We hire out robot cells for spot welding and handling to factories that run them hard and seldom train the same operator twice.
We need a six-axis industrial robot arm for the fleet; control cabinets are bought separately.

1. Volume: 1,500 arms a year.
2. Payload 80 kg, its centre of mass up to 200 mm ahead of the tool face and 150 mm off the tool axis.
3. Reach 2,230 mm from the base axis to the wrist centre.
4. Travel, from base to tool: at least 320, 220, 280, 640, 220 and 640°. Speed: at least 150, 125, 140, 200, 200 and 310°/s.
5. Repeatability ±0.25 mm at the tool face.
6. Tool face to ISO 9409-1-100-6-M8.
7. Our cabinets give 200 V to the motors, 90 V to the brakes and 5 V to the encoders. They connect at the rear of the foot through a power connector (cut-out 46 x 74 mm), a 48-pole signal connector (28 x 60 mm) and two 8 mm air lines. Average draw 2.5 kW.
8. IP54, among weld spatter, grinding dust and dripping coolant. Torn cables are our commonest damage.
9. Fixed to the floor within 900 x 900 mm. Arm and floor fixing together weigh at most 900 kg, and move by lift truck or crane between hires.
10. A fitter must be able to change any motor on site without parting the arm's links.
11. Price aim: €30,000 an arm, without cabinet.

The maker is a general machine builder. It has sheet metal, welding, turning, milling, grinding, gear cutting, moulding and printing in house, and regular foundries, forges, heat treaters, plastics firms and drive suppliers.

# The design

**What 80 kg at full stretch asks**

The load weighs 785 N. Its centre lies 375 mm ahead of the wrist centre and 150 mm to the side, so 404 mm from it. I name the axes J1 (base) to J6 (tool).

| Axis | Needed against weight | Rated / peak |
|---|---|---|
| J1 | none; it only accelerates | 1,960 / 4,900 N m |
| J2 | 785 x 2.314 = 1,816, plus about 2,570 for the links (estimate) | 4,350 / 9,000 |
| J3 | 785 x 1.444 = 1,133, plus the forearm | 1,900 / 4,000 |
| J4, J5 | 785 x 0.404 = 317, plus about 20 for the head | 380 / 950 |
| J6 | 785 x 0.15 = 118 | 200 / 500 |

**Decisions**

1. **Link lengths.** J2 stands 320 mm ahead of J1, the lower arm is 870 mm, and the wrist centre lies 1,015 mm ahead of J3 and 225 above it. Stretched: 320 + 870 + 1,040 = 2,230 mm.

2. **Holding the arm up at J2.** A spring or gas balancer would relieve the motor, but adds pivots and a wear part to every hire. A 30 N m motor through 171:1 gives 5,130 N m before losses, about 4,350 after them, so I leave the balancer out. The motor's 40 N m brake holds 40 x 171 = 6,840 N m, and takes over in pauses, which also saves power.

3. **Where the wrist motors sit.** On the wrist they would need no long shafts. But three motors of 10 kg, moved out by about 1 m, add some 300 N m at J2, which has none to spare. They sit over the elbow, behind the forearm, and drive three concentric shafts through the forearm. No cable of the arm's own then goes to the wrist, where customers would tear it. The price is a coupled wrist: turning J4 or J5 also turns the later axes, and the controller must compensate.

4. **Reducers that survive a bump.** Strain-wave units are lighter, but their thin flexing cup can ratchet in a collision. I buy two-stage cycloidal reducers. Their angular contact bearings also carry the joint, so the lower arm can stand on one side of the turret without a second bearing.

5. **Ratios from speed.** The main motors run to 4,000 rpm and the wrist motors to 5,000.
   - J1: 88/22 x 35 = 140; 170°/s needs 3,967 rpm.
   - J2: 171; 140°/s needs 3,990 rpm.
   - J3: 141; 160°/s needs 3,760 rpm.
   - J4: 90/30 x 41 = 123; 230°/s needs 4,715 rpm.
   - J5: 84/36 x 40 = 93, as the case of its 41:1 reducer turns with the axis; 230°/s needs about 3,580 rpm.
   - J6: 60/24 x 24/62 x 81 = 78; 350°/s needs about 4,570 rpm.

   Two motor sizes, three of each, cut price and the hire depot's spares.

6. **Cables through the turning base.** A loop outside J1 would be the first thing a pallet catches. The J1 motor therefore stands 165 mm off the axis, and a steel tube of 76 mm bore runs up the middle. The cables lie loose in it and twist.

7. **Cables past shoulder and elbow.** These joints are full of gears, so the main cable, a 40 mm sleeve, goes round the outside. Nine clamps with rubber inserts hold the harness. The two free loops bend on about 155 and 145 mm at least, where the sleeve needs 140 (estimates, to be tested). An outrigger under the forearm holds it in the sector that the lower arm never sweeps. A junction at the elbow feeds the four upper motors, a tool socket and two air outlets.

8. **Iron or aluminium.**
   - The turret and lower arm are ductile iron, for stiffness and for the stop lugs. At its weakest the arm is a box of about 174 x 112 mm with 13 mm walls: 9,000 N m / 298 cm³ = about 30 MPa at J2's peak. J1's peak sideways adds at most 4,900 / 224 = 22; notched ductile iron endures about 120.
   - The elbow housing and forearm are A356-T6, because J2 and J3 lift them. The forearm tube is 108 mm outside and 90 inside at its thinnest. If J3's whole 4,000 N m reached it, 4,000 N m / 64 cm³ = 62 MPa, against a yield of about 165 but a long-life fatigue strength of only about 60. The true load cycles must be worked out, and the wall thickened if they come near that.
   - The base is cast iron, where weight does no harm. The two small wrist housings are ductile iron, which stands knocks.

9. **Gears without tooth grinding.** Case-hardened, ground spur gears would last longest. For the price I use 42CrMo4 that comes hardened to 30 HRC, and finish-hob it last on the ground bore, so no quench distorts the teeth. The flanks bear about 550 MPa at peak, of about 780 allowed (estimates). The mitre gears are bought hardened and ground. Backlash at J1 is 0.12 mm on a 132 mm radius: 0.12 / 132 / 35 x 2,405 = 0.06 mm at the tool, or 0.10 if the gear centres stray by their full 0.11 mm.

10. **Keeping dirt out and grease in.** Lip seals close the moving joints, O-rings and gaskets the fixed ones. Each motor has its own shaft seal, because its shaft stands in grease. Foam and a grommet seal each encoder cap.

11. **Floor and transport.** An 800 x 800 x 32 mm steel plate spreads the load. Eight M20 screws hold the base. J2's peak of 9,000 N m, with about 4,000 more from weight and inertia at the shoulder (estimate), pulls the worst with 13,000 x 0.249 / 0.248 = 13 kN, against well over 100 kN of preload. The floor anchors aren't in the model; they must be worked out for the same moment. Two side pads with four M16 threads each take lift-truck brackets or eyebolts.

**Making, at 1,500 a year**

- Base, turret, lower arm, elbow housing, forearm, wrist body, swing housing: sand cast round cores, since all are hollow; 3 mm of stock on machined faces. The J2 and J3 motor seats are ground with their reducer seats in one holding, because each motor carries its reducer's sun gear.
- Shafts, sleeves, tube, tool flange: turned; shaft journals and seal tracks ground.
- Spur gears: turned, hobbed, bore ground, finish-hobbed.
- Brackets, clamps, panels: laser cut and bent where needed.
- Floor plate: flame cut and drilled. Wrist covers: turned or milled from aluminium.
- Encoder caps: injection moulded. Gaskets and buffers: die cut.
- Bought: motors, reducers, mitre gears, bearings, seals, connectors, screws.

**Assembly**

1. Build the J1 reducer, centre gear, turret, base and cable tube, and lay the harness through the tube; bolt them to the floor plate on two dowels.
2. Fit the connector panel, posts and J1 motor.
3. Fit the J2 reducer, lower arm, J2 motor and buffers.
4. Hang on the elbow housing with its J3 reducer; add the J3 motor.
5. Build shafts, gears, J4 reducer and wrist body into the forearm; bolt it to the elbow.
6. Shim the mitre meshes and fit the head. Tighten the J5 case only when the opposite bearing has centred the head.
7. Fit the wrist motors, clamp and plug in the rest of the harness, fill the grease, set the encoder zeros at the drilled marks.

For service, each motor draws outward with its pinion. Prop the arm first, since the brake leaves with the motor, and drain the grease. A prop found on site can slip, so J2 and J3 need a bolt-on lock, worked out for the weight of links and load: 4,390 N m at J2. For J4 to J6, take the load off the tool face first, or it can swing down. For J1, also free the main cable from the post beside the motor, as it crosses the motor's edge. For J4, also unplug the J6 motor's leads, which cross behind it.

**Check against the brief**

1. Volume: the processes are chosen for it; output to be tested.
2. Payload: met in holding torque at J4 to J6. At full stretch with the load farthest out, J2 needs about 4,390 N m of 4,350: missed by 1% for a continuous hold, so the brake must take long pauses. J3 has 767 N m left for the forearm; to be tested.
3. Reach: met, 2,230 mm.
4. Travel: 360, 245, 314, 720, 250 and 720°, met at J4 to J6. The new stops may take at most 40, 25 and 34° from J1, J2 and J3; whether they fit in that must be checked. Links can meet in some combined poses, which the controller must bar. Speed: met by ratio, 170, 140, 160, 230, 230 and 350°/s. But lifting at full stretch at 125°/s, J2 takes 4,390 x 2.18 = 9.6 kW from a 5.5 kW motor; how long it can do so must be worked out.
5. Repeatability: to be tested.
6. Tool face: met in screw circle, threads and 63 mm recess, with four more threads. The flange's front is turned down to the standard's 125 mm, as the 136 mm of its back would be 11 mm too wide; that leaves 62.5 - 50 - 4 = 8.5 mm outside the threads.
7. Connections: met, with cut-outs of 46 x 74 and 28 x 60 mm, 48 signal poles, two 8 mm air inlets, and 200, 90 and 5 V for motors, brakes and encoders. Average draw: to be tested.
8. IP54: to be tested, as is the sleeve under weld spatter. The battery lid has no gasket and the cable tube is open at the top; both need a seal first. The wrist is free of the arm's own cables, but a tool's lead and hoses must pass it; their run isn't drawn, and must be worked out for the travel of J4 to J6. The outer loops at shoulder and elbow can still be caught. A question to you: should a spring draw in their slack, if the bends allow it and at the cost of a wear part, or will a spare harness at each site do? The main cable can't be changed alone, as it shares its potted panel connectors with the J1 and J2 leads.
9. Floor: met, 800 x 800 mm. Mass: met, 620 + 160 = 780 kg. Lifting: the threads are there; the brackets have yet to be designed, then they and the balance tested.
10. Motor change: met at J1 and J4 to J6. The J2 and J3 motors also come off without parting the links, but not safely until the arm locks exist: not yet met.
11. Price: not costed; suppliers' quotes must settle it. Sand castings, two motor sizes and unground spur teeth serve it.

One weak spot I can't accept: the rubber buffers take a slow overrun, but won't stop a loaded arm at full speed. J1 has seats for a mechanical stop, which is an option. An arm that runs past its end can hit someone, so J2 and J3 need stops that crush, and every arm a J1 stop, all worked out for full load and speed; lugs and seats may have to grow.

One stays open: the J1 pinion runs at π x 0.066 x 3,967 / 60 = 13.7 m/s with fairly soft teeth, so noise and wear must be proved on the first arms. If they fail, this gear pair must be hardened and ground.

**Stops that don't yet stop the arm**

The model below still has the rubber buffers, no J1 stop and no arm locks. Stops and locks hold up its release.

design.py (build123d, millimetres) builds the pieces and their assembly, and ends with product, the parts list, where each made piece names the folder of its shop programs. Its other words: bodies: what moves as one, the first standing still; joins: how the copies of a body hold; joints: a tree, each at 0 in the pose drawn; couples: gears, screws, belts and cables; cables: drawn only; order: each copy with the way it comes from, and how far; show: about six seconds of the product at work; stands: false if it is held, hung or bolted down; mounted: what a wall, door or bench holds; yearly: how many are made in a year; spec: the ratings, loads, sizes and flows of such a product; drives: what moves each axis; tools: tool points with their payload; tolerances: datums, sizes and fits that matter, by piece. Part 1 of 4:

FILE: design.py
"""Six-axis handling and spot welding robot, 80 kg payload, 2230 mm reach, at its zero pose on a floor plate."""
import math
from collections import namedtuple
from functools import cache
from types import SimpleNamespace as Sizes

from build123d import *


# ---------------------------------------------------------------- axes
PLATE_SIDE, PLATE_T, PLATE_CORNER = 800, 32, 3
J2_AHEAD, J2_HIGH, LOWER_ARM, ELBOW_RISE, FOREARM, TOOL_REACH = 320, 450, 870, 225, 1015, 175
# The controller counts J3 from the horizontal (-180 to 180) and keeps the wrist off base and turret; here J3 is given against the lower arm
RANGES = {"J1": (-180, 180), "J2": (-90, 155), "J3": (-82, 232), "J4": (-360, 360), "J5": (-125, 125), "J6": (-360, 360)}
PAYLOAD_KG, ROBOT_KG, PLATE_KG = 80, 620, 160

X, Y, Z = Vector(1, 0, 0), Vector(0, 1, 0), Vector(0, 0, 1)
ORIGIN = Vector(0, 0, 0)
SHOULDER = Vector(0, -J2_AHEAD, J2_HIGH)  # J2 in the turret
HEAD = Vector(0, 0, LOWER_ARM)  # J3 in the lower arm
NECK = Vector(0, 0, ELBOW_RISE)  # J4 in the elbow housing


def level(z, at=ORIGIN):
    """A face that looks up."""
    return Plane(at + Z * z, X, Z)


def side(x, at=ORIGIN):
    """A face that looks to +x; its own x and y are y and z."""
    return Plane(at + X * x, Y, X)


def motor_side(x, at=ORIGIN):
    """A face that looks to -x."""
    return Plane(at + X * x, Y, -X)


def front(ahead, at=ORIGIN):
    """A face that looks forward; its own x and y are x and z."""
    return Plane(at - Y * ahead, X, -Y)


def rear(ahead, at=ORIGIN):
    """A face that looks backward."""
    return Plane(at - Y * ahead, X, Y)


def spun(plane, angle):
    return Plane(plane.origin, plane.x_dir.rotate(Axis(ORIGIN, plane.z_dir), angle), plane.z_dir)


def flipped(plane):
    return Plane(plane.origin, plane.x_dir, -plane.z_dir)


def radial(plane, r, angle):
    """A face that looks away from the plane's axis."""
    out = spun(plane, angle).x_dir
    return Plane(plane.origin + out * r, plane.z_dir, out)


def polar(r, angle):
    return r * math.cos(math.radians(angle)), r * math.sin(math.radians(angle))


def circle_of(r, count, first=0):
    return [polar(r, first + 360 * k / count) for k in range(count)]


def groups_of(r, middles, count, step):
    return [polar(r, m + step * (k - (count - 1) / 2)) for m in middles for k in range(count)]


def corners(x, y):
    return [(x, y), (-x, y), (-x, -y), (x, -y)]


def cut_square(half, flat, r=0):
    """A square with cut corners; flat is half of what is left of a side."""
    return [(x, y, r) for x, y in sorted(corners(half, flat) + corners(flat, half), key=lambda p: math.atan2(p[1], p[0]))]


def oblong(x0, x1, y0, y1, r=0):
    return [(x0, y0, r), (x1, y0, r), (x1, y1, r), (x0, y1, r)]


# ---------------------------------------------------------------- standards and fits
STOCK = 3  # on the machined faces of castings
PRESS, SLIP, LEAD_IN = 0.03, 0.04, 0.5  # interference and play on the diameter, chamfer
SEAT, PILOT, FLOAT = 0.012, 0.02, 0.3  # interference of bearing seats, play of the spigots that centre gears, room behind a bearing that takes no thrust
LINK_PILOT = 0.12  # play of the spigots that only place a link
EDGE_BREAK = 0.5  # of cut edges that a hand meets
PITCH = {4: 0.7, 5: 0.8, 6: 1, 8: 1.25, 10: 1.5, 12: 1.75, 16: 2, 20: 2.5}
TAP_DRILL = {4: 3.3, 5: 4.2, 6: 5, 8: 6.8, 10: 8.5, 12: 10.2, 16: 14, 20: 17.5}
CLEARANCE = {4: 4.5, 5: 5.5, 6: 6.6, 8: 9, 10: 11, 12: 13.5, 16: 17.5, 20: 22}
CAP_HEAD = {4: (7, 3), 5: (8.5, 4), 6: (10, 5), 8: (13, 6), 10: (16, 8), 12: (18, 10), 16: (24, 14), 20: (30, 17)}  # ISO 4762: head, key
BEARINGS = {"6820": (100, 125, 13), "6010": (50, 80, 16), "6907": (35, 55, 10), "6207": (35, 72, 17),
            "6816": (80, 100, 10), "6202": (15, 35, 11), "6802": (15, 24, 5)}
Key = namedtuple("Key", "w h length sunk")
MAIN_KEY, WRIST_KEY, SHAFT_KEY = Key(10, 8, 40, 5), Key(8, 7, 32, 4), Key(5, 5, 12, 3)  # DIN 6885
MITRE_KEY, LOW_KEY = Key(8, 7, 25, 4), Key(5, 3, 16, 1.9)  # DIN 6885, and its low form for the J5 tube's thin end
KEY_ROOM = 0.2  # over a key's back
FOOT_PIN, MAIN_PIN, WRIST_PIN = (12, 30), (8, 20), (6, 12)  # ISO 2338
REAM, REAM_ROOM = 0.2, 2  # what the reamer takes, and the drilled hole below it
SLOT_PLAY = 2  # a pilot or a first dowel centres each joint; the dowel that clocks it lies in a radial slot

Bolts = namedtuple("Bolts", "plane spots size grip length")  # plane: the joint face, looking toward the heads
Pins = namedtuple("Pins", "plane spots d length")  # plane: the joint face, looking toward the piece that they are pressed into
Hole = namedtuple("Hole", "plane d depth spots sink", defaults=[((0, 0),), 0])  # plain holes, drilled from the plane down; sink: a countersink's diameter there
Seat = namedtuple("Seat", "plane d height hole", defaults=[None])  # a bore from its floor up; hole: what is cored in the floor
Land = namedtuple("Land", "plane outer inner", defaults=[0])  # a faced ring or disc, by diameters
Pad = namedtuple("Pad", "plane x0 x1 y0 y1")  # a faced rectangle
Round = namedtuple("Round", "outside inside", defaults=[()])  # a turned piece: (diameter, up to z) steps from z = 0
Strip = namedtuple("Strip", "t width path holes")  # bent sheet: centre line in x and z; holes (x, y, z, d)
Spur = namedtuple("Spur", "module teeth start end blank key")
Mitre = namedtuple("Mitre", "module teeth face bore hub back key pocket", defaults=[None])  # back: from the apex to the hub's end; pocket: diameter, and floor from the apex

# ---------------------------------------------------------------- motors (flange face at z = 0, shaft toward -z)
Plug = namedtuple("Plug", "thread nut body rise run lead")
MAIN_PLUG, POWER_PLUG, TOOL_PLUG, SIGNAL_PLUG = Plug(40, 48, 38, 38, 50, 26), Plug(28, 36, 28, 34, 40, 18), Plug(23, 34, 28, 34, 40, 18), Plug(16, 19, 16, 26, 26, 13)
MAIN_MOTOR = Sizes(frame=174, flange=15, body=213, spigot=114.3, circle=200, screws=(45, 135, 225, 315), screw=12, screw_length=35,
                   shaft=32, shaft_length=58, key=MAIN_KEY, cap_turn=0, rotor=94, stack=(38, 134), wall=(150, 166), journal=35, bearing=62, seal=47, brake=142, plug=MAIN_PLUG)
WRIST_MOTOR = Sizes(frame=130, flange=12, body=170, spigot=110, circle=145, screws=(45, 135, 225, 315), screw=8, screw_length=25,
                    shaft=24, shaft_length=50, key=WRIST_KEY, cap_turn=90, rotor=66, stack=(34, 96), wall=(110, 124), journal=30, bearing=55, seal=42, brake=92, plug=POWER_PLUG)
SPIGOT_LENGTH, SHAFT_COLLAR, AIR_GAP = 4, 6, 0.8
MOTOR_SEAL_WIDE = 7  # DIN 3760, flush with the spigot: it keeps the bath's grease from windings and brake
CODER_D, CODER_SUNK, CODER_HIGH, CODER_SOCKET = 62, 6, 40, 54
CODE_DISC, CODE_DISC_Z, CODER_BOARD_D, CODER_BOARD_Z = (20, 46, 2), 8, 56, 15
CAP_WALL, CAP_SKIRT, CAP_HIGH, CAP_DOME, CAP_BOX, CAP_DRAFT = 2.5, 11, 48, 88, (60, 20), 2
CAP_ROUND, CAP_BOSS_ROUND = CAP_WALL / 2, 1  # inside corners between walls, with one wall more outside; roots of the screw bosses
CAP_GASKET_T, CAP_GAP, CAP_FOOT_D = 1.5, 1, 7  # closed-cell NBR foam, free and under the cap's rim; a foot at each screw keeps that gap
CAP_SCREW_HOLE = [(0, -CAP_GAP), (2.45, -CAP_GAP), (2.25, CAP_SKIRT), (0, CAP_SKIRT)]
CAP_HOLE, CAP_HOLE_Z, POWER_SOCKET_BACK = 22, 28, 30
GROMMET = Sizes(flange=25, lip=1.5, grip=0.3)  # seals the signal plug in the cap's hole

# ---------------------------------------------------------------- reducers (output face at z = 0, input toward +z)
# case: outside steps; flange: its two faces; ring: bore of the case; race: section of the main bearings; web: output plate
# cord: O-ring in the output face, inside screws that come from the dry side and outside those that come from the grease
J1_RV = Sizes(ratio=35, length=108, start=8, case=((300, 54), (368, 98), (300, 118)), flange=(54, 98), ring=272, race=14, web=38, disc=22,
              bore=88, cranks=90, crank=30, wheel=52, wheel_t=12, posts=(72, 112, 40), kg=(26, 17, 3.2), cord=120,
              case_screws=(circle_of(169, 16, 11.25), 12, 60), carrier_screws=(groups_of(92, (0, 120, 240), 5, 18), 16, 25, 50),
              pin=MAIN_PIN, case_pins=[(169, 0)], carrier_pins=[polar(106, 9)])  # over a post, where the carrier is solid from face to face
J2_RV = Sizes(ratio=171, length=104, start=8, case=((280, 80), (324, 100), (280, 108)), flange=(80, 100), ring=252, race=14, web=36, disc=21,
              bore=56, cranks=58, crank=32, wheel=63, wheel_t=12, posts=(48, 100, 30), kg=(15, 20, 4.5), cord=120,
              case_screws=(circle_of(151, 20, 9), 12, 40), carrier_screws=(groups_of(90, (0, 120, 240), 6, 17), 16, 25, 50),
              pin=MAIN_PIN, case_pins=[(151, 0)], carrier_pins=[polar(90, 60)])
J3_RV = Sizes(ratio=141, length=90, start=7, case=((236, 62), (280, 82), (236, 90)), flange=(62, 82), ring=212, race=12, web=34, disc=17,
              bore=56, cranks=54, crank=28, wheel=55, wheel_t=10, posts=(44, 84, 30), kg=(10, 11, 2.3), cord=100,
              case_screws=(circle_of(129, 12, 15), 12, 40), carrier_screws=(groups_of(74, (0, 120, 240), 4, 22), 16, 25, 50),
              pin=MAIN_PIN, case_pins=[(129, 0)], carrier_pins=[polar(76, 60)])
J4_RV = Sizes(ratio=41, length=63, start=15, case=((154, 25), (190, 45), (154, 62)), flange=(25, 45), ring=142, race=8, web=31, disc=10,
              bore=42, cranks=47, crank=14, wheel=29, wheel_t=8, posts=(34, 57, 34), kg=(3, 3.6, 0.6), cord=100, collar=(152, 14),
              case_screws=(circle_of(86, 18, 10), 8, 35), carrier_screws=(groups_of(65, (90, 270), 12, 13), 8, 25, 35),
              pin=WRIST_PIN, case_pins=[(86, 0)], carrier_pins=[(65, 0)])
J5_RV = Sizes(ratio=41, length=50, start=4, case=((140, 25), (178, 41), (144, 50)), flange=(41, 25), ring=120, race=8, web=22, disc=7.5,
              bore=37, cranks=37, crank=12, wheel=36, wheel_t=8, posts=(35, 50, 29), kg=(2.2, 1.6, 0.3), cord=93, nose=(66, 4, 48, 14),
              case_screws=(circle_of(80.5, 20, 9), 8, 30), carrier_screws=(groups_of(40.5, (0, 120, 240), 3, 20), 8, 50, 60),
              pin=WRIST_PIN, case_pins=[], carrier_pins=[polar(40.5, 85)])  # beside a post, clear of the crank
J6_RV = Sizes(ratio=81, length=37, start=2, case=((130, 40), (120, 45)), flange=(20, 40), ring=110, race=7, web=14, disc=6,
              bore=24, cranks=31, crank=12, wheel=37, wheel_t=6, posts=(22, 43, 32), kg=(2.2, 1.2, 0.2), cord=85, inner_cord=60, square=(73, 52),
              case_screws=(corners(63, 47) + corners(47, 63), 8, 30), carrier_screws=(groups_of(37.5, (0, 120, 240), 3, 17), 6, 37, 45),
              pin=WRIST_PIN, case_pins=[(-55, 55)], carrier_pins=[polar(37.5, 38), polar(37.5, 202)])
J1_FACE, ARM_FACE, J4_FACE, J5_FACE, J6_FACE = 140, 160, 825, -42, 161  # where the output faces lie

# ---------------------------------------------------------------- gears and shafts, all
# The spur gears are of steel that comes hardened and tempered to 30 HRC; their flanks bear 550 MPa at the peak torques, of 780 that they last under.
BACKLASH, MITRE_BACKLASH = {3: 0.06, 2: 0.08}, 0.1  # off each tooth, by module: J1's centres stray by 0.11 at most, those of the wrist's stages by 0.2
J1_PINION = Spur(3, 22, 29, 53, Round(((50, 29), (72, 53)), ((32, 53),)), MAIN_KEY)
J1_GEAR = Spur(3, 88, 0, 22, Round(((270, 22),), ((106, 10), (232, 22))), None)
J4_PINION = Spur(2, 30, 81, 101, Round(((42, 81), (64, 101)), ((24, 45), (32, 101))), WRIST_KEY)
J5_PINION = Spur(2, 36, 57, 77, Round(((42, 57), (76, 77)), ((24, 45), (32, 77))), WRIST_KEY)
J6_PINION = Spur(2, 24, 35, 55, Round(((40, 35), (52, 55)), ((24, 45), (32, 55))), WRIST_KEY)
J4_GEAR = Spur(2, 90, 0, 18, Round(((184, 18), (68, 38), (60, 41)), ((55 - SEAT, 10), (49, 41))), SHAFT_KEY)
J5_GEAR = Spur(2, 84, 0, 18, Round(((172, 18), (48, 20)), ((32, 20),)), SHAFT_KEY)  # the J4 pinion passes its tips on the way in
J6_GEAR = Spur(2, 60, 0, 18, Round(((124, 18),), ((14, 18),)), SHAFT_KEY)
CHEEK_GEAR = Spur(2, 62, 0, 14.5, Round(((128, 14.5),), ((14, 14.5),)), SHAFT_KEY)
CHEEK_PINION = Spur(2, 24, 0, 14.5, Round(((52, 14.5),), ((14, 14.5),)), SHAFT_KEY)
# Each mitre gear has a shim, picked from 0.1 to 1 (the J6 input's from 0.7 to 1.4), and none lies behind a press fit.
# Those of the J5 tube and the J6 bar are picked by gauge, to the mounting distance; the others set the backlash in the mesh
SHIM_T, BAR_BEARING_BACK, NECK_BEARING_BACK = 0.5, 32, 80  # the 6202 of the J6 bar and the 6207 of the J5 tube, behind the wrist centre
SHIMS = {"Large mitre shim": (25.1, 34.9, SHIM_T), "Small mitre shim": (14.1, 20, 1), "Sleeve shim": (45.1, 55, SHIM_T)}  # DIN 988
NECK_SHIM = (64, 71.9, SHIM_T)  # one before the 6207 places it; one behind it is picked to leave 0.02 to 0.06 of end play
LARGE_MITRE = Mitre(2.5, 24, 10, 30, 48, 68, LOW_KEY, (35 + SLIP / 2, BAR_BEARING_BACK + BEARINGS["6202"][2] + SHIM_T))  # holds the J6 bar's 6202
INPUT_MITRE, SMALL_MITRE = Mitre(2.5, 24, 10, 25, 44, 55, MITRE_KEY), Mitre(2.5, 16, 8, 14, 26, 30, SHAFT_KEY)
# Zerol pairs, right and left hand, bored to order: curved, ground teeth for the speed, and a thrust that is always outward and small
MITRE_TIP, MITRE_ROOT, MITRE_CURVE = 0.8, 1, 25  # in modules; radius of the teeth


def centres(a, b):
    return a.module * (a.teeth + b.teeth) / 2


J1_MOTOR_ANGLE, J1_GEAR_Z = 106, 282
WRIST_MOTOR_ANGLES = {"J4": 214, "J5": 146, "J6": 66}  # round J4, from +x toward +z
WRIST_MOTOR_TURNS = {"J4": 90, "J5": 90, "J6": 0}  # sockets to -x, or down
WRIST_STAGES = {"J4": (J4_PINION, J4_GEAR), "J5": (J5_PINION, J5_GEAR), "J6": (J6_PINION, J6_GEAR)}
GEAR_AT = {"J4": 198, "J5": 174, "J6": 152}  # ahead of J3
SHAFT_AT = {"J4": 209, "J5": 174, "J6": 152.5}
SHAFTS = {"J4": Round(((49 + PRESS, 30), (50 + SEAT, 46), (55, 60), (56, 496), (55, 510), (50 + SEAT, 526), (49 + PRESS, 552)), ((42, 4.5), (40, 552))),
          "J5": Round(((32 + PRESS, 20), (35 + SEAT, 42), (36, 741.5), (35 + SEAT, 772.5), (30 + PRESS, 795)),
                      ((24 + SLIP, 6.5), (23, 10), (22, 795))),  # its drive gear takes half of the bore's play; only then is the 6802 bonded in
          "J6": Round(((14 + PRESS, 18.5), (15 + SEAT / 2, 26.5), (17, 34), (18, 817.5), (15 + SEAT / 2, 831.5), (14 + PRESS, 846.5)))}
SHAFT_SEALS = {"J4": (35, 42, 4), "J5": (17, 23, 3)}  # in the rear end of each tube: they part the elbow's bath from the wrist's
SHAFT_KEYS = {"J4": ((SHAFT_KEY, 15), (SHAFT_KEY, 539)), "J5": ((SHAFT_KEY, 12.5), (LOW_KEY, 784)), "J6": ((SHAFT_KEY, 9), (SHAFT_KEY, 839))}  # each key and its middle
CROSS_SHAFT = Round(((14 + PRESS, 15), (15 + SEAT / 2, 27), (20, 41), (15 + SEAT / 2, 53), (14 + PRESS, 68)))
CROSS_KEYS, CROSS_AT, CROSS_BEARINGS, CHEEK_GEAR_AT = ((SHAFT_KEY, 7.5), (SHAFT_KEY, 60.5)), 16, (32, 57), 70
CROSS_TURN, ACCESS_D = 180 / SMALL_MITRE.teeth, 11  # the first cross shaft's angle; holes in the cheek gear, through which the trunnion is screwed up
LAY = -Y * centres(CHEEK_GEAR, CHEEK_PINION)  # the second cross shaft, from the wrist centre
CARTRIDGE_BORE = ((35 - SEAT, 11), (30, 25 - FLOAT), (35 - SEAT, 36))
TRUNNION_SPIGOT, SLEEVE_D, TRUNNION_CORD = 44, 45, 63
TRUNNION_SEAL, TRACK_LEAD_IN = (75, 90, 8), (2.25, 5)  # DIN 3760, and the cone that opens its lip
TRUNNION = Round(((TRUNNION_SPIGOT - PILOT, 10), (TRUNNION_SEAL[0], 24), (80 + SEAT, 34), (85, 36)), CARTRIDGE_BORE)  # the 6816 passes clear over the seal's track
TRUNNION_SHIM = (TRUNNION_SPIGOT + 0.5, 72, SHIM_T)  # with an O-ring on each side
SLEEVE = Round(((SLEEVE_D - SLIP, 34), (54, 36)), CARTRIDGE_BORE)  # shimmed dry, then set in retaining compound, which leaves its bearings their play
THRUST_SLEEVE = Round(((44, 12),), ((35.1, 12),))  # takes the large mitre gear's thrust to the 6207
BACKING_WASHER = (35.1, 45, 2.5)  # DIN 988 S, between the J5 shaft's shoulder and the 6207
THICK_SHIM = (15.1, 21, 2)  # DIN 988; the small gears are pressed on against them, and the end screws keep them there
SPACER_BORE = 73.5
SPACER = Round(((SPACER_BORE - 0.2, 92.5),), ((64, 92.5),))
CABLE_TUBE = Round(((122, 8), (85, 237)), ((76, 237),))
TUBE_FLANGE_D, TUBE_FLANGE_T = CABLE_TUBE.outside[0]
TUBE_BORE = CABLE_TUBE.inside[0][0]
J1_BEARING_Z, J1_SEAL_Z, TRUNNION_SEAL_X, TRUNNION_BEARING_X = (235, 310), 328, 47.5, 56
FOREARM_BEARINGS, FOREARM_SEALS = (239, 719), (258, 708)
J1_SEAL, FOREARM_SEAL = (85, 110, 12), (55, 72, 8)  # DIN 3760
LARGE_WASHER, SMALL_WASHER, PINION_WASHER = (9, 40, 3), (5.5, 18, 2), (9, 30, 3)  # shaft end washers
CORD, CORD_GROOVE = 2, (2.7, 1.55)  # O-rings and their grooves
GASKET_T, GASKET_SET, LIP_GRIP = 0.5, 0.42, 0.4  # gaskets free and squeezed; how far a seal's lip is stretched

# ---------------------------------------------------------------- harness, all
TRUNK_D, J2_POWER_D, POWER_D, WRIST_POWER_D, SIGNAL_D, TOOL_D, AIR_D, BACKUP_D = 40, 19, 16, 10, 7, 8, 8, 4
INSERT = Sizes(side=46, long=32, squeeze=0.6, slit=1, lip=2)  # a slit rubber block, which its clamp squeezes shut on the cables
CLAMP_SPAN, CLAMP_FOOT, CLAMP_HOOP = 37, 46, INSERT.side / 2 + 1
CLAMP = Strip(2, 24, [(-CLAMP_FOOT, 1), (-CLAMP_HOOP, 1), (-CLAMP_HOOP, INSERT.side + 1), (CLAMP_HOOP, INSERT.side + 1), (CLAMP_HOOP, 1), (CLAMP_FOOT, 1)],
              [(x, 0, 1, 6.6) for x in (-CLAMP_SPAN, CLAMP_SPAN)])
CLAMP_PAD = oblong(-CLAMP_FOOT - 1, CLAMP_FOOT + 1, -INSERT.long / 2, INSERT.long / 2, 4)
INSERT_WAYS = {"Trunk insert": {"trunk": (0, INSERT.side / 2, TRUNK_D)},  # across, up from the seat, diameter
               "Lead insert": {"J2 power": (-10.5, 33, J2_POWER_D), "J1 power": (11.5, 33, POWER_D), "J2 signal": (-12, 11, SIGNAL_D), "J1 signal": (12, 11, SIGNAL_D)}}

# ---------------------------------------------------------------- base
FOOT_HALF, FOOT_T, BASE_HIGH, DECK_Z = 230, 40, 190, 115
BASE_DRUM = [(0, 30), (214, 30), (214, 40), (198, 44, 14), (192, BASE_HIGH, 3), (0, BASE_HIGH)]
BASE_CUP = [(0, 144), (155, 144, 3), (157, 176, 3), (181, 176, 3), (183, 200), (0, 200)]
BASE_ROOM = [(0, -STOCK), (176, -STOCK), (172, DECK_Z - STOCK, 16), (40, DECK_Z - STOCK), (40, 150), (0, 150)]
BASE_BOX, BASE_MOUTH = Sizes(half=132, back=300, high=140), (108, 24, 112)
FORK_PAD, GUSSET_ANGLE, GUSSET_T = Sizes(half=85, high=172, face=221, low=60), 29, 16
FORK_THREADS = [Bolts(Plane(X * way * FORK_PAD.face, Y * way, X * way), [(y, z) for y in (-60, 60) for z in (85, 145)], 16, 0, 24) for way in (1, -1)]
# Seats for J1's stop block and limit switch (ISO 10218-1), which are fitted where a cell needs less than the full turn
STOP_SEAT = Pad(level(148, Y * 250), -70, 70, -36, 36)
STOP_THREADS, SWITCH_THREADS = Bolts(STOP_SEAT.plane, corners(52, 18), 16, 0, 24), Bolts(STOP_SEAT.plane, [(-15, 26), (15, 26)], 6, 0, 10)
FOOT_RELIEF, BASE_TROUGH = Sizes(half=110, high=4), 272  # the floor is open so far back, for the harness
SUMP = Sizes(d=93, deep=10)  # leads the J1 grease round the cable tube
FOOT_WASHER = (22, 37, 8)  # DIN 7989
FOOT_BOLTS = Bolts(level(0), corners(195, 155) + corners(155, 195), 20, FOOT_T - 1 + FOOT_WASHER[2], 75)  # the grip takes in the washer, sunk 1
FOOT_PINS = Pins(flipped(level(0)), [(-202, 0), (202, 0)], *FOOT_PIN)  # in a hole and a slot of the base
# The plate's holes take the floor anchors, which are the builder's and left out
PLATE_HOLES = [(-352, -352, 24), (0, -352, 24), (352, 352, 24), (0, 352, 24), (-352, 352, 24), *((x, y, 14) for x, y in corners(352, 290))]
JACK_SCREW = Bolts(level(0), [(352, -352)], 20, 80, 110)
PANEL_AT = Plane((0, BASE_BOX.back, 68), X, Y)
PANEL_SIZE, PANEL_SCREWS = (256, 124, 4), corners(120, 54) + [(0, 54), (0, -54)]
UNIT_FLANGE = 6.5  # of the connectors and the battery case; their screws end short of the panel's back
EARTH_AT, EARTH_WASHER = (-119, 0), (8.4, 16, 1.6)  # for the cabinet's earth lead alone
PANEL_UNITS = {"power": (83, 46, 74), "signal": (37, 28, 60), "battery": (-56, 80, 76)}  # x, width, height of the cut-out
CONTACTS = {"power": [(6, (-12, 0, 12), (1, 13, 25)), (2.5, (-12, -4, 4, 12), (-10, -18, -26))], "signal": [(1, (-6, -2, 2, 6), range(-22, 23, 4))]}  # diameter, columns, rows
AIR_INLETS, AIR_THREAD = [(7, 4), (7, 29)], 14
BASE_CLAMPS = [flipped(spun(level(55, Vector(x, y)), angle)) for x, y, angle in ((50, 126, -18), (-48, 130, 0))]  # for the trunk, and for the J1 and J2 leads
CELL_D, CELL_LENGTH = 33, 61  # IEC LR20

# ---------------------------------------------------------------- turret
TURRET_Z, TURRET_TOP, J2_MOTOR_X, J2_CASE_X, POCKET_X = 238, 340, 20, 60, -66
J1_MOTOR_AT = Vector(*polar(centres(J1_PINION, J1_GEAR), J1_MOTOR_ANGLE))
TURRET_DISC = [(0, TURRET_Z - STOCK), (192, TURRET_Z - STOCK), (191, 267, 5), (158, 272, 10), (154, 321, 16), (74, 327, 5), (70, TURRET_TOP + STOCK), (0, TURRET_TOP + STOCK)]
TURRET_ROOM = [(0, 225), (147, 225), (147, 256), (142, 256), (141, 308, 4), (59, 310), (59, 320), (52, 320), (52, 350), (0, 350)]
PEDESTAL = [(242, 50, 48), (275, 58, 50), (300, 80, 36), (312, 91, 22), (TURRET_TOP + STOCK, 90, 22)]  # z, half width, corner
BARREL_STEP, BARREL_RIBS, TOP_BOSS_HIGH = 20, (63, 108, 150, 183, 228), 172
BARREL = [(0, POCKET_X), (136, POCKET_X, 4), (141, -24, 80), (149, BARREL_STEP - 0.3, 6), (168, BARREL_STEP + 0.3, 3), (168, J2_CASE_X + STOCK), (0, J2_CASE_X + STOCK)]
SIDE_BOSS = oblong(-165, -110, 48, 110, 8)
MOTOR_POCKET = [(0, -100), (126, -100), (121, J2_MOTOR_X - STOCK, 4), (0, J2_MOTOR_X - STOCK)]
HOOD, HOOD_ARC = [(120, -60), (120, -92), (133, -92, 3), (136.5, -60)], (152, 42)
WEB = [(-290, 320), (-290, 252, 4), (-180, 240), (-78, 240), (-78, 340, 60), (-98, 470, 20)]
WEB_POCKET = [(-250, 420), (-250, 280, 12), (-175, 280, 12), (-160, 345, 20), (-100, 345, 10), (-118, 465, 10)]
APRON = [(-186, -40), (-120, -215, 120), (-60, -284, 20), (50, -284, 20), (150, -112)]
STOP_ANGLE, STOP_RADII, STOP_HALF, OVERTRAVEL = 22, (174, 224), 24, 3
# The buffers lie whole on their stops. They take a slow overrun; after a crash they are renewed
BUFFER, ELBOW_BUFFER = (32, 48, 6), (48, 18, 6)
BUFFER_AT, STOP_BLOCK = Sizes(r=195, x=62), Sizes(radii=(173, 214), x=(30, 88), thick=44)
STRIKER_SEAT = Pad(flipped(level(TURRET_Z, Vector(-15, -242))), -42, 42, -33, 33)  # for the block that meets J1's stop
STRIKER_THREADS = Bolts(STRIKER_SEAT.plane, corners(26, 17), 16, 0, 24)
DOG_AT = Plane((-30, -290, 270), -Z, -Y)  # it only trips J1's limit switch
DOG = Strip(6, 52, [(-13, 3), (68, 3), (84, 31)], [(0, y, 3, 9) for y in (-13, 13)])
POST_AT, TRUNK_POST_AT = level(TURRET_TOP, X * 76), spun(level(TURRET_TOP, Vector(76, 236)), 180)
POST_CLAMP = Plane((23, 0, 140), Y, -X)
POST = Strip(6, 96, [(-14, 3), (26, 3), (26, 226)], [*((0, y, 3, 9) for y in (-30, 30)), *((26, y, POST_CLAMP.origin.Z, 5) for y in (-CLAMP_SPAN, CLAMP_SPAN))])
# The rest keeps the trunk off the base, and aims it down and outward, so that its loop bends on 3.5 diameters or more through J2's range
REST_PAD, REST_BACK = Plane((170, 60, 307), -Z, X), 15  # the rest's middle lies so far behind its pad's
REST_LEG = Sizes(t=6, knee=Vector(22, 0, 3), slope=35, long=168, clamp=130, skew=60)  # slope: from level; skew: of the clamp on the leg
REST_WAY = Z.rotate(Axis.Y, REST_LEG.slope)
REST_TIP = REST_LEG.knee + REST_WAY * REST_LEG.long
REST_CLAMP = spun(Plane(REST_LEG.knee + REST_WAY * REST_LEG.clamp, REST_WAY, REST_WAY.cross(Y)).offset(REST_LEG.t / 2), REST_LEG.skew)
REST = Strip(REST_LEG.t, 96, [(-14, 3), *((p.X, p.Z) for p in (REST_LEG.knee, REST_TIP))],
             [*((0, y - REST_BACK, 3, 9) for y in (-18, 18)), *((*REST_CLAMP.from_local_coords((x, 0, -REST_LEG.t / 2)), 5) for x in (-CLAMP_SPAN, CLAMP_SPAN))])
REST_AT = REST_PAD.shift_origin(REST_PAD.origin + Y * REST_BACK)

# ---------------------------------------------------------------- lower arm (origin on J2)
BEAM = [(70, 101, 243, 96), (170, 110, 244, 89), (290, 119, 244, 86), (410, 125, 244, 86), (520, 131, 243, 87),
        (630, 133, 240, 92), (740, 128, 229, 106), (850, 118, 208, 130)]  # z, inner x, outer x, half width
HUB_PAD = [(102, 176, 20), (150, 177, 23), (178, 158, 24)]  # x, radius, half width of the cast pad on the lower hub
BEAM_WALL, BEAM_CORNER, BEAM_HOLLOW, ARM_PARTING = 13, 12, (128, 738), 186
LOWER_HUB = [(0, 95), (160, 95, 3), (163, ARM_PARTING), (162, 200, 20), (128, 228, 12), (0, 228)]
UPPER_HUB = [(0, 113), (137, 113, 3), (140, ARM_PARTING), (139, 204, 18), (108, 236, 12), (0, 236)]
DISH_X, DISHES = 185, (214, 182)
LUG_BACKING = Sizes(edge=oblong(140, 244, -42, 42, 10), x=(110, 150))  # a boss inside the beam takes the J2 stop lug's load to the hub and the front wall
ARM_WINDOWS, ARM_WINDOW_D, ARM_BOSS_X = (370, 530), 56, 250
ARM_CLAMPS = [side(ARM_BOSS_X, Z * z) for z in (215, 670)]
GUARD_AT = side(ARM_BOSS_X, Z * 450)
GUARD = Strip(2, 290, [(-58, 1), (-34, 1), (-34, 49), (34, 49), (34, 1), (58, 1)], [(x, y, 1, 6.6) for x, y in corners(48, 130)])
ELBOW_LUG = Sizes(x=108, below=(164, 234), angles=(4, 23), pad=196)  # its faces run out from J3, so many degrees behind the beam

# ---------------------------------------------------------------- elbow housing (origin on J3)
J3_MOTOR_X, J3_CASE_X, MOTOR_WALL, ROOT = 38, 78, 110, 277
ELBOW_DRUM = [(0, -50), (138, -50, 6), (158, -14, 40), (162, 100, 3), (0, 100)]
ELBOW_POCKET = [(100, -34), (122, -34), (141, -8, 20), (141, J3_MOTOR_X + 8, 8), (124, J3_MOTOR_X + 8, 6), (119, J3_MOTOR_X - STOCK), (100, J3_MOTOR_X - STOCK)]
ELBOW_RELIEF = [(-80, -70), (-50, -70), (32, 50, 60), (32, 200), (-80, 200)]  # x, y: the hood falls away behind the motor
CHIN, CHIN_X = [(-112, -8), (-226, -8, 16), (-265, 40, 10), (-265, 190), (-112, 190)], (-72, 84)
CHIN_ROOM = [(-178, 6, 6), (-220, 6, 8), (-251, 44, 8), (-251, 96, 6), (-240, 106), (-240, 170), (-136, 170), (-136, 112, 10), (-170, 60, 40)]
ELBOW_DOG = Sizes(x=(72, 126), radii=(151, 222))  # meets the arm's buffers past each end of J3's range
DRAIN_AT, DRAIN = Plane((2, *polar(160, 204)), X, (0, *polar(1, 204))), (32, 15)  # a cast oval, out of the motor's pocket
ELBOW_NECK = [(0, MOTOR_WALL), (105, MOTOR_WALL), (105, 240, 8), (123, 248, 4), (123, ROOT + STOCK), (0, ROOT + STOCK)]
GEAR_ROOM = [(0, 134), (96, 134, 6), (96, 250), (92, 256), (92, 290), (0, 290)]
MOTOR_PLATE = [(101, 144, 22), (-40, 144, 60), (-167, 134, 22), (-167, -134, 22), (-34, -134, 22), (92, -70, 30), (101, 4, 40)]
TOP_LUG, SIDE_LUG, CORNER_LUG = oblong(-58, 58, 90, 150, 5), oblong(-150, -100, -54, 54, 5), oblong(60, 108, 50, 106, 5)
STOP_FLAT = radial(side(0), 148, 232)  # for an optional stop
VENT_AT = motor_side(-146, Vector(0, -176, 322))  # at the top of the gears' room
ELBOW_CLAMP = Plane(NECK + Vector(-28, -204, 123), Y, Z)
BRACKET_AT = Plane((CHIN_X[0], -209, 78), -Y, -X)
BRACKET = Strip(4, 68, [(-12, 2), (64, 2), (64, 66)], [*((0, y, 2, 6.6) for y in (-22, 22)), *((64, y, 36, 6.6) for y in (-26, 6))])
JUNCTION = Sizes(wide=50, deep=52, low=-118, high=18, hood=30, hood_low=-58)
GLAND_LENGTH, GLAND_WALL = 16, 4.5
# Where each lead leaves the junction: on its outer side (depth, height) or on its back (across, height)
SIDE_GLANDS = {(axis, kind): (deep, high, d) for axis, high in (("J4", -44), ("J5", -20), ("J6", 4)) for kind, deep, d in (("power", 37, WRIST_POWER_D), ("signal", 14, SIGNAL_D))}
BACK_GLANDS = {("J3", "power"): (2, -76, POWER_D), ("J3", "signal"): (41, 4, SIGNAL_D), "tool": (41, -20, TOOL_D), ("air", 0): (24, -46, AIR_D), ("air", 1): (-12, -46, AIR_D)}
# The air outlets are plugged; the hoses that go with a gripper are left out
TOOL_PANEL_AT = front(166, Vector(-42, 0, -58))
TOOL_PANEL, TOOL_SOCKET_AT, AIR_AT = (-106, 10, -44, 44, 4), (-58, -20), [(-86, 22), (-50, 22)]
TOOL_SOCKET_BACK = 24  # it is a feed-through: the gripper's plug goes on its rear end

# ---------------------------------------------------------------- forearm (along its z, from J3)
TIP, ROOT_PILOT, ROOT_FLANGE, ROOT_CORD = 780, 190, 16, 195
ROOT_CIRCLE, ROOT_WASHER = 216, (10.5, 20, 2)
FOREARM_SKIN = [(0, 236), (52, 236), (54, 266, 3), (98, 266), (98, ROOT - STOCK), (114, ROOT - STOCK), (116, ROOT + 0.5), (123, ROOT + 1), (123, 295, 4), (91, 295.5, 4), (86, 318, 40),
                (68, 352, 120), (55, 410, 200), (54, 690, 100), (66, 734, 60), (93, 755, 6), (95, 764), (95, TIP + STOCK), (0, TIP + STOCK)]
FOREARM_ROOM = [(0, 226), (37, 226), (37, 252), (33, 252), (33, 288), (76, 290, 8), (76, 314, 20), (59, 350, 100), (46, 408, 180), (45, 690, 6),
                (33, 700), (33, 722), (37, 722), (37, 746), (65, 750), (66, 766), (74, 766), (74, 793), (0, 793)]
FOREARM_PADS, FOREARM_PAD = (440, 605), Sizes(long=56, wide=30, high={1: 66, -1: 75}, holes=32)  # above and below
OUTRIGGER_AT, OUTRIGGER_CLAMP = front(FOREARM_PAD.high[-1], Z * FOREARM_PADS[0]), Plane((216, 0, 69), Y, -Z)
OUTRIGGER = Strip(6, 94, [(-14, 3), (34, 3), (130, 72), (236, 72)],
                  [*((0, s * FOREARM_PAD.holes / 2, 3, 9) for s in (-1, 1)), *((OUTRIGGER_CLAMP.origin.X, y, 72, 5) for y in (-CLAMP_SPAN, CLAMP_SPAN))])

# ---------------------------------------------------------------- wrist (origin at the wrist centre)
WRIST_BACK, WRIST_HALF, NOSE_D = FOREARM - J4_FACE, 42, 79
TRUNNION_FACE = side(WRIST_HALF - SHIM_T)
WRIST_NECK = [(0, 0), (38, 0), (38, 56, 30), (43, 78, 30), (44, 128, 70), (54, 162), (85, 163, 9), (85, 196), (0, 196)]
NECK_CORE, NECK_BORE, NECK_BORE_END = 62, 66, 21  # the neck is bored out round the large mitre gear
WRIST_ROOM = [(0, 0), (24, 0), (24, 16), (NECK_CORE / 2, 19), (NECK_CORE / 2, 206), (0, 206)]
MARK_PAD = Sizes(x=-88, back=(163, 189), half=50)  # carries the J4 zero mark
MARK_THREADS = Bolts(motor_side(MARK_PAD.x), [(177, 12.5 * (k - 3.5)) for k in range(8)], 5, 0, 6)
SWING_FACE, SWING_GAP, RIM_X, CHEEK_X, CHEEK_FLOOR = 121, 45, -67, 86, 66
RIM_PLAY = 0.2  # round the J5 case, as the trunnion centres the swing housing
SWING_RIM = [(0, RIM_X - STOCK), (91, RIM_X - STOCK), (91, -57, 4), (87, -SWING_GAP, 2), (0, -SWING_GAP)]
SWING_CHEEK = [(40, -58, 78, 6), (70, -57, 68, 6), (92, -60, 66, 9), (112, -72, 72, 19)]  # ahead, outer x, half height, cut corner
BRIDGE_R, BRIDGE_FOOT = 30, 111
CHEEK_R, CHEEK_ROOMS, SEAL_SHOULDER = 78, (133, 57), 82
CHEEK_SCREWS = [*(polar(72, a) for a in (0, 60, 120, 240, 300)), (-97, 37), (-97, -37)]
GEAR_COVER_T, GEAR_COVER_ROOM = 10, 7
ROUND_COVER = Sizes(d=144, rim=9, high=21, crown=132, room=113, deep=13, pilot=1.5)
# ISO 9409-1-100-6-M8 with four more threads and a second pin hole
FLANGE = Round(((136, 8), (125, 14)), ((24, 8), (63, 14)))
FLANGE_THREADS, FLANGE_PINS = [polar(50, a) for a in range(0, 360, 30) if a % 180 != 90], circle_of(50, 2, 90)
FLANGE_LOBES, FLANGE_LOBE_D = circle_of(29, 3, 60), 18

# Grease ports. Each bath has its gears and reducer between an inlet and an outlet; those of J1 and of the elbow's gears fill from below
Port = namedtuple("Port", "plane depth sunk face size", defaults=[4, 14, 8])  # the mouth, the depth to the bath, that of the spot face, its diameter, the thread
INLETS = {"Base": [Port(motor_side(20 - FORK_PAD.face, Z * (DECK_Z + J1_FACE) / 2), 158, 20, 32, 16)],
          "Lower arm": [Port(side(DISH_X), 30), Port(side(DISH_X, HEAD), 30)],
          "Elbow housing": [Port(side(CHIN_X[1] - 1, Vector(0, -222, 72)), 18)],
          "Wrist body": [Port(level(NOSE_D / 2 - 1), 16)],
          "Round cover": [Port(level(ROUND_COVER.high), 10)],
          "Swing housing": [Port(level(47, Y * -103), 20, 27, 18)]}
OUTLETS = {"Turret": [Port(level(322, Vector(100, 76)), 18), Port(motor_side(J2_MOTOR_X, SHOULDER + Z * 104), 34)],
           "Elbow housing": [Port(motor_side(J3_MOTOR_X, Z * -102), 34), Port(VENT_AT, 24)],
           "Forearm": [Port(front(78, Vector(15, 0, 753)), 16, 16)],  # between two of the J4 case's screws
           "Swing housing": [Port(level(CHEEK_R - 1, X * (CHEEK_FLOOR + CHEEK_X) / 2), 11)],
           "J6 reducer case": [Port(side(J6_RV.square[0], Z * 27), 20)]}
PORT_WASHER = (8.2, 11.9, 1)  # DIN 7603
BUSH = Sizes(across=22, high=5, long=12)  # takes the J1 nipple

# Holes for the user's brackets and the maker's options; and a drilled dot on each side of every joint, in line at its zero
HOLES = {"Turret": [Hole(flipped(side(BARREL_STEP, SHOULDER)), 6, 6, [polar(158, -a) for a in (135, 197, *(rib + s for rib in BARREL_RIBS for s in (-7, 7)))], 6.8),
                    Hole(flipped(side(HOOD[1][1], SHOULDER)), 4, 8, [polar(129.5, -a) for a in (157, 189)], 4.8), Hole(flipped(side(POCKET_X, SHOULDER)), 4, 8, [polar(129, -211)], 4.8),
                    Hole(level(274), TAP_DRILL[12], 18, [p for p in J1_RV.case_screws[0] if abs(p[0]) > 130 and p[1] < 0], 17.6),
                    Hole(motor_side(SIDE_BOSS[0][0], Vector(0, 62, 296)), 14, 12, sink=15)],
         "Elbow housing": [Hole(motor_side(SIDE_LUG[0][0], NECK - Y * 270), 6, 12, [(0, z) for z in (-40, 0, 40)]), Hole(front(MOTOR_WALL + 26, NECK), 8, 12, [(-105, 133)]),
                           Hole(STOP_FLAT, 8, 14, [(8, -14), (8, 14)])],
         "J1 dog": [Hole(level(DOG.t), 5, DOG.t + 2, [(28, -10), (28, 10)])]}
ZERO_MARK = (3, 2)
MARK_PLATE, MARK_SPAN, J2_MARK_ANGLE = (44, 11, 2), 32, 73  # on J2 and J4, a plate with two screws bears the moving side's dot
MARK_PLATES = {"Lower arm": motor_side(106, Vector(0, *polar(192, J2_MARK_ANGLE))), "Wrist body": spun(motor_side(MARK_PAD.x, Y * 184.5), 90)}
ZERO_MARKS = {"Base": [radial(level(182), 192.3, 50)],
              "Turret": [radial(level(246), 191.7, 50), radial(side(52, SHOULDER), 168, J2_MARK_ANGLE)],
              "Lower arm": [radial(side(121, HEAD), 137.3, 45)],
              "Elbow housing": [radial(side(92), 161.7, 45)],
              "Forearm": [radial(level(TIP - 8), 95, 180)],
              "Wrist body": [motor_side(-43.2, Y * 98)],
              "Swing housing": [radial(side(RIM_X + 5), 91, 0), level(J6_RV.square[0], Y * (4 - SWING_FACE))],
              "Tool flange": [radial(level(4), FLANGE.outside[0][0] / 2, 90)]}


# ================================================================ screw patterns, each shared by the two pieces that it joins
def case_bolts(rv, plane=Plane.XY):
    heads, face = rv.flange
    spots, size, length = rv.case_screws
    return Bolts(plane.offset(face) if heads > face else flipped(plane.offset(face)), spots, size, abs(heads - face), length)


def bolted_through(rv):
    return rv.carrier_screws[2] == rv.length


def carrier_bolts(rv, plane=Plane.XY):
    return Bolts(plane if bolted_through(rv) else flipped(plane), *rv.carrier_screws)


def case_pins(rv, plane=Plane.XY):
    return Pins(case_bolts(rv, plane).plane, rv.case_pins, *rv.pin)


def carrier_pins(rv, plane=Plane.XY):
    return Pins(plane, rv.carrier_pins, *rv.pin)


def root_pin(plane):
    return Pins(plane, [(ROOT_CIRCLE / 2, 0)], *WRIST_PIN)

def motor_bolts(motor, plane=Plane.XY):
    return Bolts(plane, [polar(motor.circle / 2, a) for a in motor.screws], motor.screw, motor.flange, motor.screw_length)


def cap_bolts(motor, plane=Plane.XY):
    return Bolts(plane, circle_of(motor.frame / 2 - 7, 4, 45), 4, CAP_GAP + CAP_SKIRT, 20)


def strip_bolts(strip, plane):
    feet = [(x, y, d) for x, y, z, d in strip.holes if z < strip.t]
    size = 8 if feet[0][2] == CLEARANCE[8] else 6
    return Bolts(plane, [(x, y) for x, y, _ in feet], size, strip.t, 2 * size)


def root_bolts(plane):
    return Bolts(plane, circle_of(ROOT_CIRCLE / 2, 12, 15), 10, ROOT_FLANGE + ROOT_WASHER[2], 35)


def tube_bolts(plane):
    return Bolts(flipped(plane), circle_of(53, 4, 45), 8, TUBE_FLANGE_T, 20)


def trunnion_bolts(plane=level(TRUNNION.outside[0][1] - SHIM_T)):
    return Bolts(plane, circle_of(27.5, 4, 45), 5, 17.5, 25)


def round_cover_bolts(plane=Plane.XY):
    return Bolts(plane, circle_of(66, 8), 5, 12, 20)


def gear_cover_bolts(plane=Plane.XY):
    return Bolts(plane, CHEEK_SCREWS, 5, 4.5, 12)


def panel_bolts(plane=Plane.XY):
    return Bolts(plane, PANEL_SCREWS, 6, PANEL_SIZE[2], 12)


def earth_bolt(plane=Plane.XY):
    return Bolts(plane, [EARTH_AT], 8, PANEL_SIZE[2] + EARTH_WASHER[2], 16)


def unit_bolts(unit, plane=Plane.XY):
    _, w, h = PANEL_UNITS[unit]
    return Bolts(plane, corners(w / 2 + 6, h / 2 - 8) if unit == "battery" else corners(w / 2 - 4, h / 2 + 6), 4, UNIT_FLANGE, 10)


def unit_at(unit):
    return level(PANEL_SIZE[2], X * PANEL_UNITS[unit][0])


def tool_panel_bolts(plane=Plane.XY):
    return Bolts(plane, [(0, -26), (0, 26)], 6, TOOL_PANEL[4], 12)


def mark_bolts(plane=Plane.XY):
    return Bolts(plane, [(-MARK_SPAN / 2, 0), (MARK_SPAN / 2, 0)], 4, MARK_PLATE[2], 8)


def end_bolt(plane, size, grip):
    return Bolts(plane, [(0, 0)], size, grip, 20 if size == 8 else 10)


def pad_threads(way):
    """Threads for the user's equipment above or below the forearm."""
    return Bolts(Plane(Y * way * FOREARM_PAD.high[way], Z, Y * way), [(at + s * FOREARM_PAD.holes / 2, 0) for at in FOREARM_PADS for s in (-1, 1)], 8, 0, 10)


def wrist_motor_bolts(plane):
    """Three screws: the corner over the gears stays empty."""
    four = motor_bolts(WRIST_MOTOR, plane)
    return four._replace(spots=sorted(four.spots, key=lambda p: (plane.from_local_coords(p) - NECK).length)[1:])


def tap_depth(bolts):
    return math.ceil(bolts.length - bolts.grip + 1.5 * PITCH[bolts.size])


def drill_depth(bolts):
    return tap_depth(bolts) + math.ceil(1.6 * PITCH[bolts.size])


def ream_depth(pins):
    return pins.length / 2 + 1


def mouths(bolts, z=0):
    return [bolts.plane.from_local_coords((x, y, z)) for x, y in bolts.spots]


# ================================================================ features
def outline(points, plane=Plane.XY):
    """A closed sketch through (x, y) or (x, y, corner radius)."""
    with BuildSketch(plane) as sketch:
        with BuildLine():
            Polyline([p[:2] for p in points], close=True)
        make_face()
        for x, y, *r in points:
            if r and r[0]:
                fillet(sketch.vertices().sort_by_distance((x, y, 0))[0], r[0])
    return sketch.sketch


def discs(plane, spots, d):
    with BuildSketch(plane) as sketch:
        with Locations(*spots):
            Circle(d / 2)
    return sketch.sketch


def slab(points, plane, z0, z1, mode=Mode.ADD, taper=0):
    extrude(outline(points, plane.offset(z0)), abs(z1 - z0), dir=plane.z_dir * math.copysign(1, z1 - z0), taper=taper, mode=mode)


def rods(plane, d, z0, z1, spots=((0, 0),), mode=Mode.ADD):
    extrude(discs(plane.offset(z0), spots, d), z1 - z0, dir=plane.z_dir, mode=mode)


def bore(plane, d, z0, z1, spots=((0, 0),)):
    rods(plane, d, z0, z1, spots, Mode.SUBTRACT)


def turned(profile, plane=Plane.XY, mode=Mode.ADD, arc=360):
    """A profile (r, z) revolved about the plane's normal."""
    revolve(outline(profile, Plane(plane.origin, plane.x_dir, -plane.y_dir)), Axis(plane.origin, plane.z_dir), arc, mode=mode)


@cache
def hole_shape(*stages):
    """A stepped hole: (diameter, from z, to z) for each stage, z rising."""
    with BuildPart(mode=Mode.PRIVATE) as hole:
        turned([(0, stages[0][1]), *((d / 2, z) for d, *ends in stages for z in ends), (0, stages[-1][2])])
    return hole.part.solid()


def places(bolts, z=0):
    return [bolts.plane.location * Pos(x, y, z) for x, y in bolts.spots]


def tapped(*patterns):
    add([hole_shape((TAP_DRILL[b.size], -drill_depth(b), -tap_depth(b)), (b.size, -tap_depth(b), 0)).moved(at) for b in patterns for at in places(b)], mode=Mode.SUBTRACT)


def pin_slot(pins):
    """The mouth of the last pin's slot; its own x runs away from the other pin, or from the pilot."""
    start, end = [pins.plane.origin, *mouths(pins)][-2:]
    return Plane(end, end - start, pins.plane.z_dir)


def slotted(*patterns):
    for p in patterns:
        if p.spots[:-1]:
            reamed(p._replace(spots=p.spots[:-1]))
        with BuildSketch(pin_slot(p), mode=Mode.PRIVATE) as slot:
            SlotCenterToCenter(SLOT_PLAY, p.d + SLIP)
        extrude(slot.sketch, -ream_depth(p), mode=Mode.SUBTRACT)


def reamed(*patterns, to_floor=False):
    for p in patterns:
        bore(p.plane, p.d - REAM, -ream_depth(p) - REAM_ROOM, 0, p.spots)
        bore(p.plane, p.d, -ream_depth(p) - REAM_ROOM * to_floor, 0, p.spots)


def holes_of(piece):
    return HOLES.get(piece, []) + [Hole(at, *ZERO_MARK) for at in ZERO_MARKS.get(piece, [])]


def drilled(piece):
    for hole in holes_of(piece):
        bore(hole.plane, hole.d, -hole.depth, 2, hole.spots)
        if r := hole.sink / 2:
            for spot in mouths(hole):
                turned([(0, -r), (r + EDGE_BREAK, EDGE_BREAK), (0, EDGE_BREAK)], hole.plane.shift_origin(spot), mode=Mode.SUBTRACT)


def cleared(b, counterbore=0, over=20):
    stages = [(CLEARANCE[b.size], 0, b.grip)] + [(counterbore, b.grip, b.grip + over)] * bool(counterbore)
    add([hole_shape(*stages).moved(at) for at in places(b)], mode=Mode.SUBTRACT)


def machined(cuts):
    for cut in cuts.values():
        if isinstance(cut, Seat):
            r, h = cut.d / 2, cut.height
            turned([(0, 0), (r, 0), (r, h - LEAD_IN), (r + LEAD_IN, h), (0, h)], cut.plane, Mode.SUBTRACT)
        elif isinstance(cut, Land):
            turned(oblong(cut.inner / 2, cut.outer / 2, 0, STOCK + 1), cut.plane, Mode.SUBTRACT)
        else:
            slab(oblong(*cut[1:]), cut.plane, 0, 2 * STOCK, Mode.SUBTRACT)


def rims(piece, plane):
    """The outlines of those faces that lie in the plane and look its way."""
    return [face.outer_wire() for face in piece.faces().filter_by(plane)
            if abs(plane.to_local_coords(face.center()).Z) < 0.001 and face.normal_at().dot(plane.z_dir) > 0]


def broken(piece, cuts, *names):
    """Breaks the edge round each of these machined faces."""
    chamfer([edge for name in names for rim in rims(piece, cuts[name].plane) for edge in rim.edges()], EDGE_BREAK)


def countersunk(piece, *patterns, more=()):
    """Breaks the mouths of threads that stay open, and of the holes at more places."""
    spots = [*(p for bolts in patterns for p in mouths(bolts)), *more]
    chamfer([edge for edge in piece.edges().filter_by(GeomType.CIRCLE) if any((edge.arc_center - p).length < 0.01 for p in spots)], EDGE_BREAK)


def cast_pad(pad, high):
    """The boss that a pad is faced on, with its stock."""
    slab(oblong(*pad[1:], 8), pad.plane, -high, STOCK, taper=3)


def cord_land(plane, d):
    """The groove for an O-ring of that bore, in the face that the plane lies on."""
    return Land(plane.offset(-CORD_GROOVE[1]), d + CORD + CORD_GROOVE[0], d + CORD - CORD_GROOVE[0])


def ports_of(piece):
    return INLETS.get(piece, []) + OUTLETS.get(piece, [])


def port_thread(port):
    return port.size + 3


def ported(piece):
    add([hole_shape((TAP_DRILL[port.size], -port.depth - 2, -port_thread(port)), (port.size, -port_thread(port), 0), (port.face, 0, port.sunk)).moved(port.plane.location)
         for port in ports_of(piece)], mode=Mode.SUBTRACT)


def steps(rows, inward, start=0):
    """The (r, z) line of turned steps, with a lead-in on every outer corner."""
    line, way = [], LEAD_IN if inward else -LEAD_IN
    for k, (d, end) in enumerate(rows):
        r, begin = d / 2, rows[k - 1][1] if k else start
        free = [not 0 <= n < len(rows) or (rows[n][0] - d) / way > 2.5 for n in (k - 1, k + 1)]
        line += [(r + way, begin), (r, begin + LEAD_IN)] if free[0] else [(r, begin)]
        line += [(r, end - LEAD_IN), (r + way, end)] if free[1] else [(r, end)]
    return line


def lines_of(piece):
    """Outer and inner line of a turned piece, both with z rising."""
    return steps(piece.outside, False), steps(piece.inside, True) or [(0, 0), (0, length_of(piece))]


def length_of(piece):
    return piece.outside[-1][1]


def section_of(piece):
    outer, inner = lines_of(piece)
    return outer + inner[::-1]


def diameter_at(piece, z):
    return next(d for d, end in piece.outside if z < end)


def keyway_top(d, key):
    return d / 2 + key.h - key.sunk + KEY_ROOM


def keyway(d, key, z0, z1):
    slab(oblong(0, keyway_top(d, key), -key.w / 2, key.w / 2), Plane.XY, z0, z1, Mode.SUBTRACT)


def key_bed(d, key, z):
    return Plane((d / 2 - key.sunk, 0, z), Z, X)


def key_outline(key, plane=Plane.XY):
    with BuildSketch(plane) as sketch:
        SlotOverall(key.length, key.w)
    return sketch.sketch


def keyseat(d, key, z):
    extrude(key_outline(key, key_bed(d, key, z)), key.h, mode=Mode.SUBTRACT)


# ================================================================ floor plate and base
@cache
def make_floor_plate():
    with BuildPart() as plate:
        slab([(x, y, PLATE_CORNER) for x, y in corners(PLATE_SIDE / 2, PLATE_SIDE / 2)], Plane.XY, 0, PLATE_T)
        for x, y, d in PLATE_HOLES:
            bore(Plane.XY, d, 0, PLATE_T, [(x, y)])
        chamfer([edge for face in plate.faces().filter_by(Plane.XY) for edge in face.edges()], EDGE_BREAK)
        bore(Plane.XY, FOOT_BOLTS.size, 0, PLATE_T, FOOT_BOLTS.spots + JACK_SCREW.spots)
        reamed(FOOT_PINS._replace(plane=level(PLATE_T)), to_floor=True)
    return plate.part


def carrier_d(rv):
    return rv.ring - 2 * rv.race


BASE_CUTS = {"sole": Pad(flipped(level(0)), -FOOT_HALF - 2, FOOT_HALF + 2, -BASE_BOX.back - 8, FOOT_HALF + 2),
             "screw face": Land(flipped(level(DECK_Z)), 220),
             "carrier seat": Seat(level(J1_FACE), carrier_d(J1_RV), 4, 80),
             "tube bore": Seat(flipped(level(J1_FACE)), J1_SEAL[0] + 0.1, J1_FACE - DECK_Z),
             "sump": Seat(level(J1_FACE - SUMP.deep), SUMP.d, SUMP.deep),
             "relief": Pad(flipped(level(FOOT_RELIEF.high)), -FOOT_RELIEF.half, FOOT_RELIEF.half, 120, FOOT_HALF + 2),
             **{f"fork-lift pad {k + 1}": Pad(b.plane, -FORK_PAD.half, FORK_PAD.half, FORK_PAD.low, FORK_PAD.high + 2) for k, b in enumerate(FORK_THREADS)},
             "panel face": Pad(PANEL_AT, -136, 136, -76, 72),
             "stop pad": STOP_SEAT}


@cache
def base_skin():
    with BuildPart() as base:
        slab(cut_square(FOOT_HALF, FOOT_HALF - 36, 24), Plane.XY, -STOCK, FOOT_T, taper=2)
        fillet(base.edges().group_by(Axis.Z)[-1], 4)
        turned(BASE_DRUM)
        with BuildPart() as pads:  # for the fork-lift brackets or four eyebolts, which come off after transport
            slab(oblong(3 - FOOT_HALF, FOOT_HALF - 3, -FORK_PAD.half, FORK_PAD.half, 12), Plane.XY, 20, FORK_PAD.high, taper=1.5)
            fillet(pads.edges().group_by(Axis.Z)[-1], 6)
        half = BASE_BOX.half
        slab([(-half - 3, -STOCK), (half + 3, -STOCK), (half, BASE_BOX.high, 8), (-half, BASE_BOX.high, 8)], front(0), -100, -BASE_BOX.back - STOCK)
        cast_pad(STOP_SEAT, 10)
        for angle in (-90 - GUSSET_ANGLE, -90 + GUSSET_ANGLE):
            loft([outline(oblong(180, r, -t / 2, t / 2, 4), spun(level(z), angle)) for z, r, t in ((36, 246, GUSSET_T + 6), (128, 191, GUSSET_T - 2))])
        turned(BASE_CUP, mode=Mode.SUBTRACT)
    return base.part


@cache
def base_room():
    half, low, high = BASE_MOUTH
    with BuildPart() as room:
        turned(BASE_ROOM)
        slab(oblong(-half, half, low, high - 1, 10), front(0), -100, -BASE_BOX.back - 10)
        slab(oblong(2 - half, half - 2, 100, BASE_TROUGH, 10), Plane.XY, -STOCK, 2 * low)
        for at in BASE_CLAMPS:
            slab(CLAMP_PAD, at, -DECK_Z / 2 - 5, 0, Mode.SUBTRACT)
    return room.part


def fork_ledges(base):
    """The outer edges of the two ledges that facing leaves under the fork-lift pads."""
    return base.edges().filter_by(Axis.Y).filter_by_position(Axis.Z, FORK_PAD.low - 0.1, FORK_PAD.low + 0.1).sort_by(lambda edge: abs(edge.center().X))[-2:]
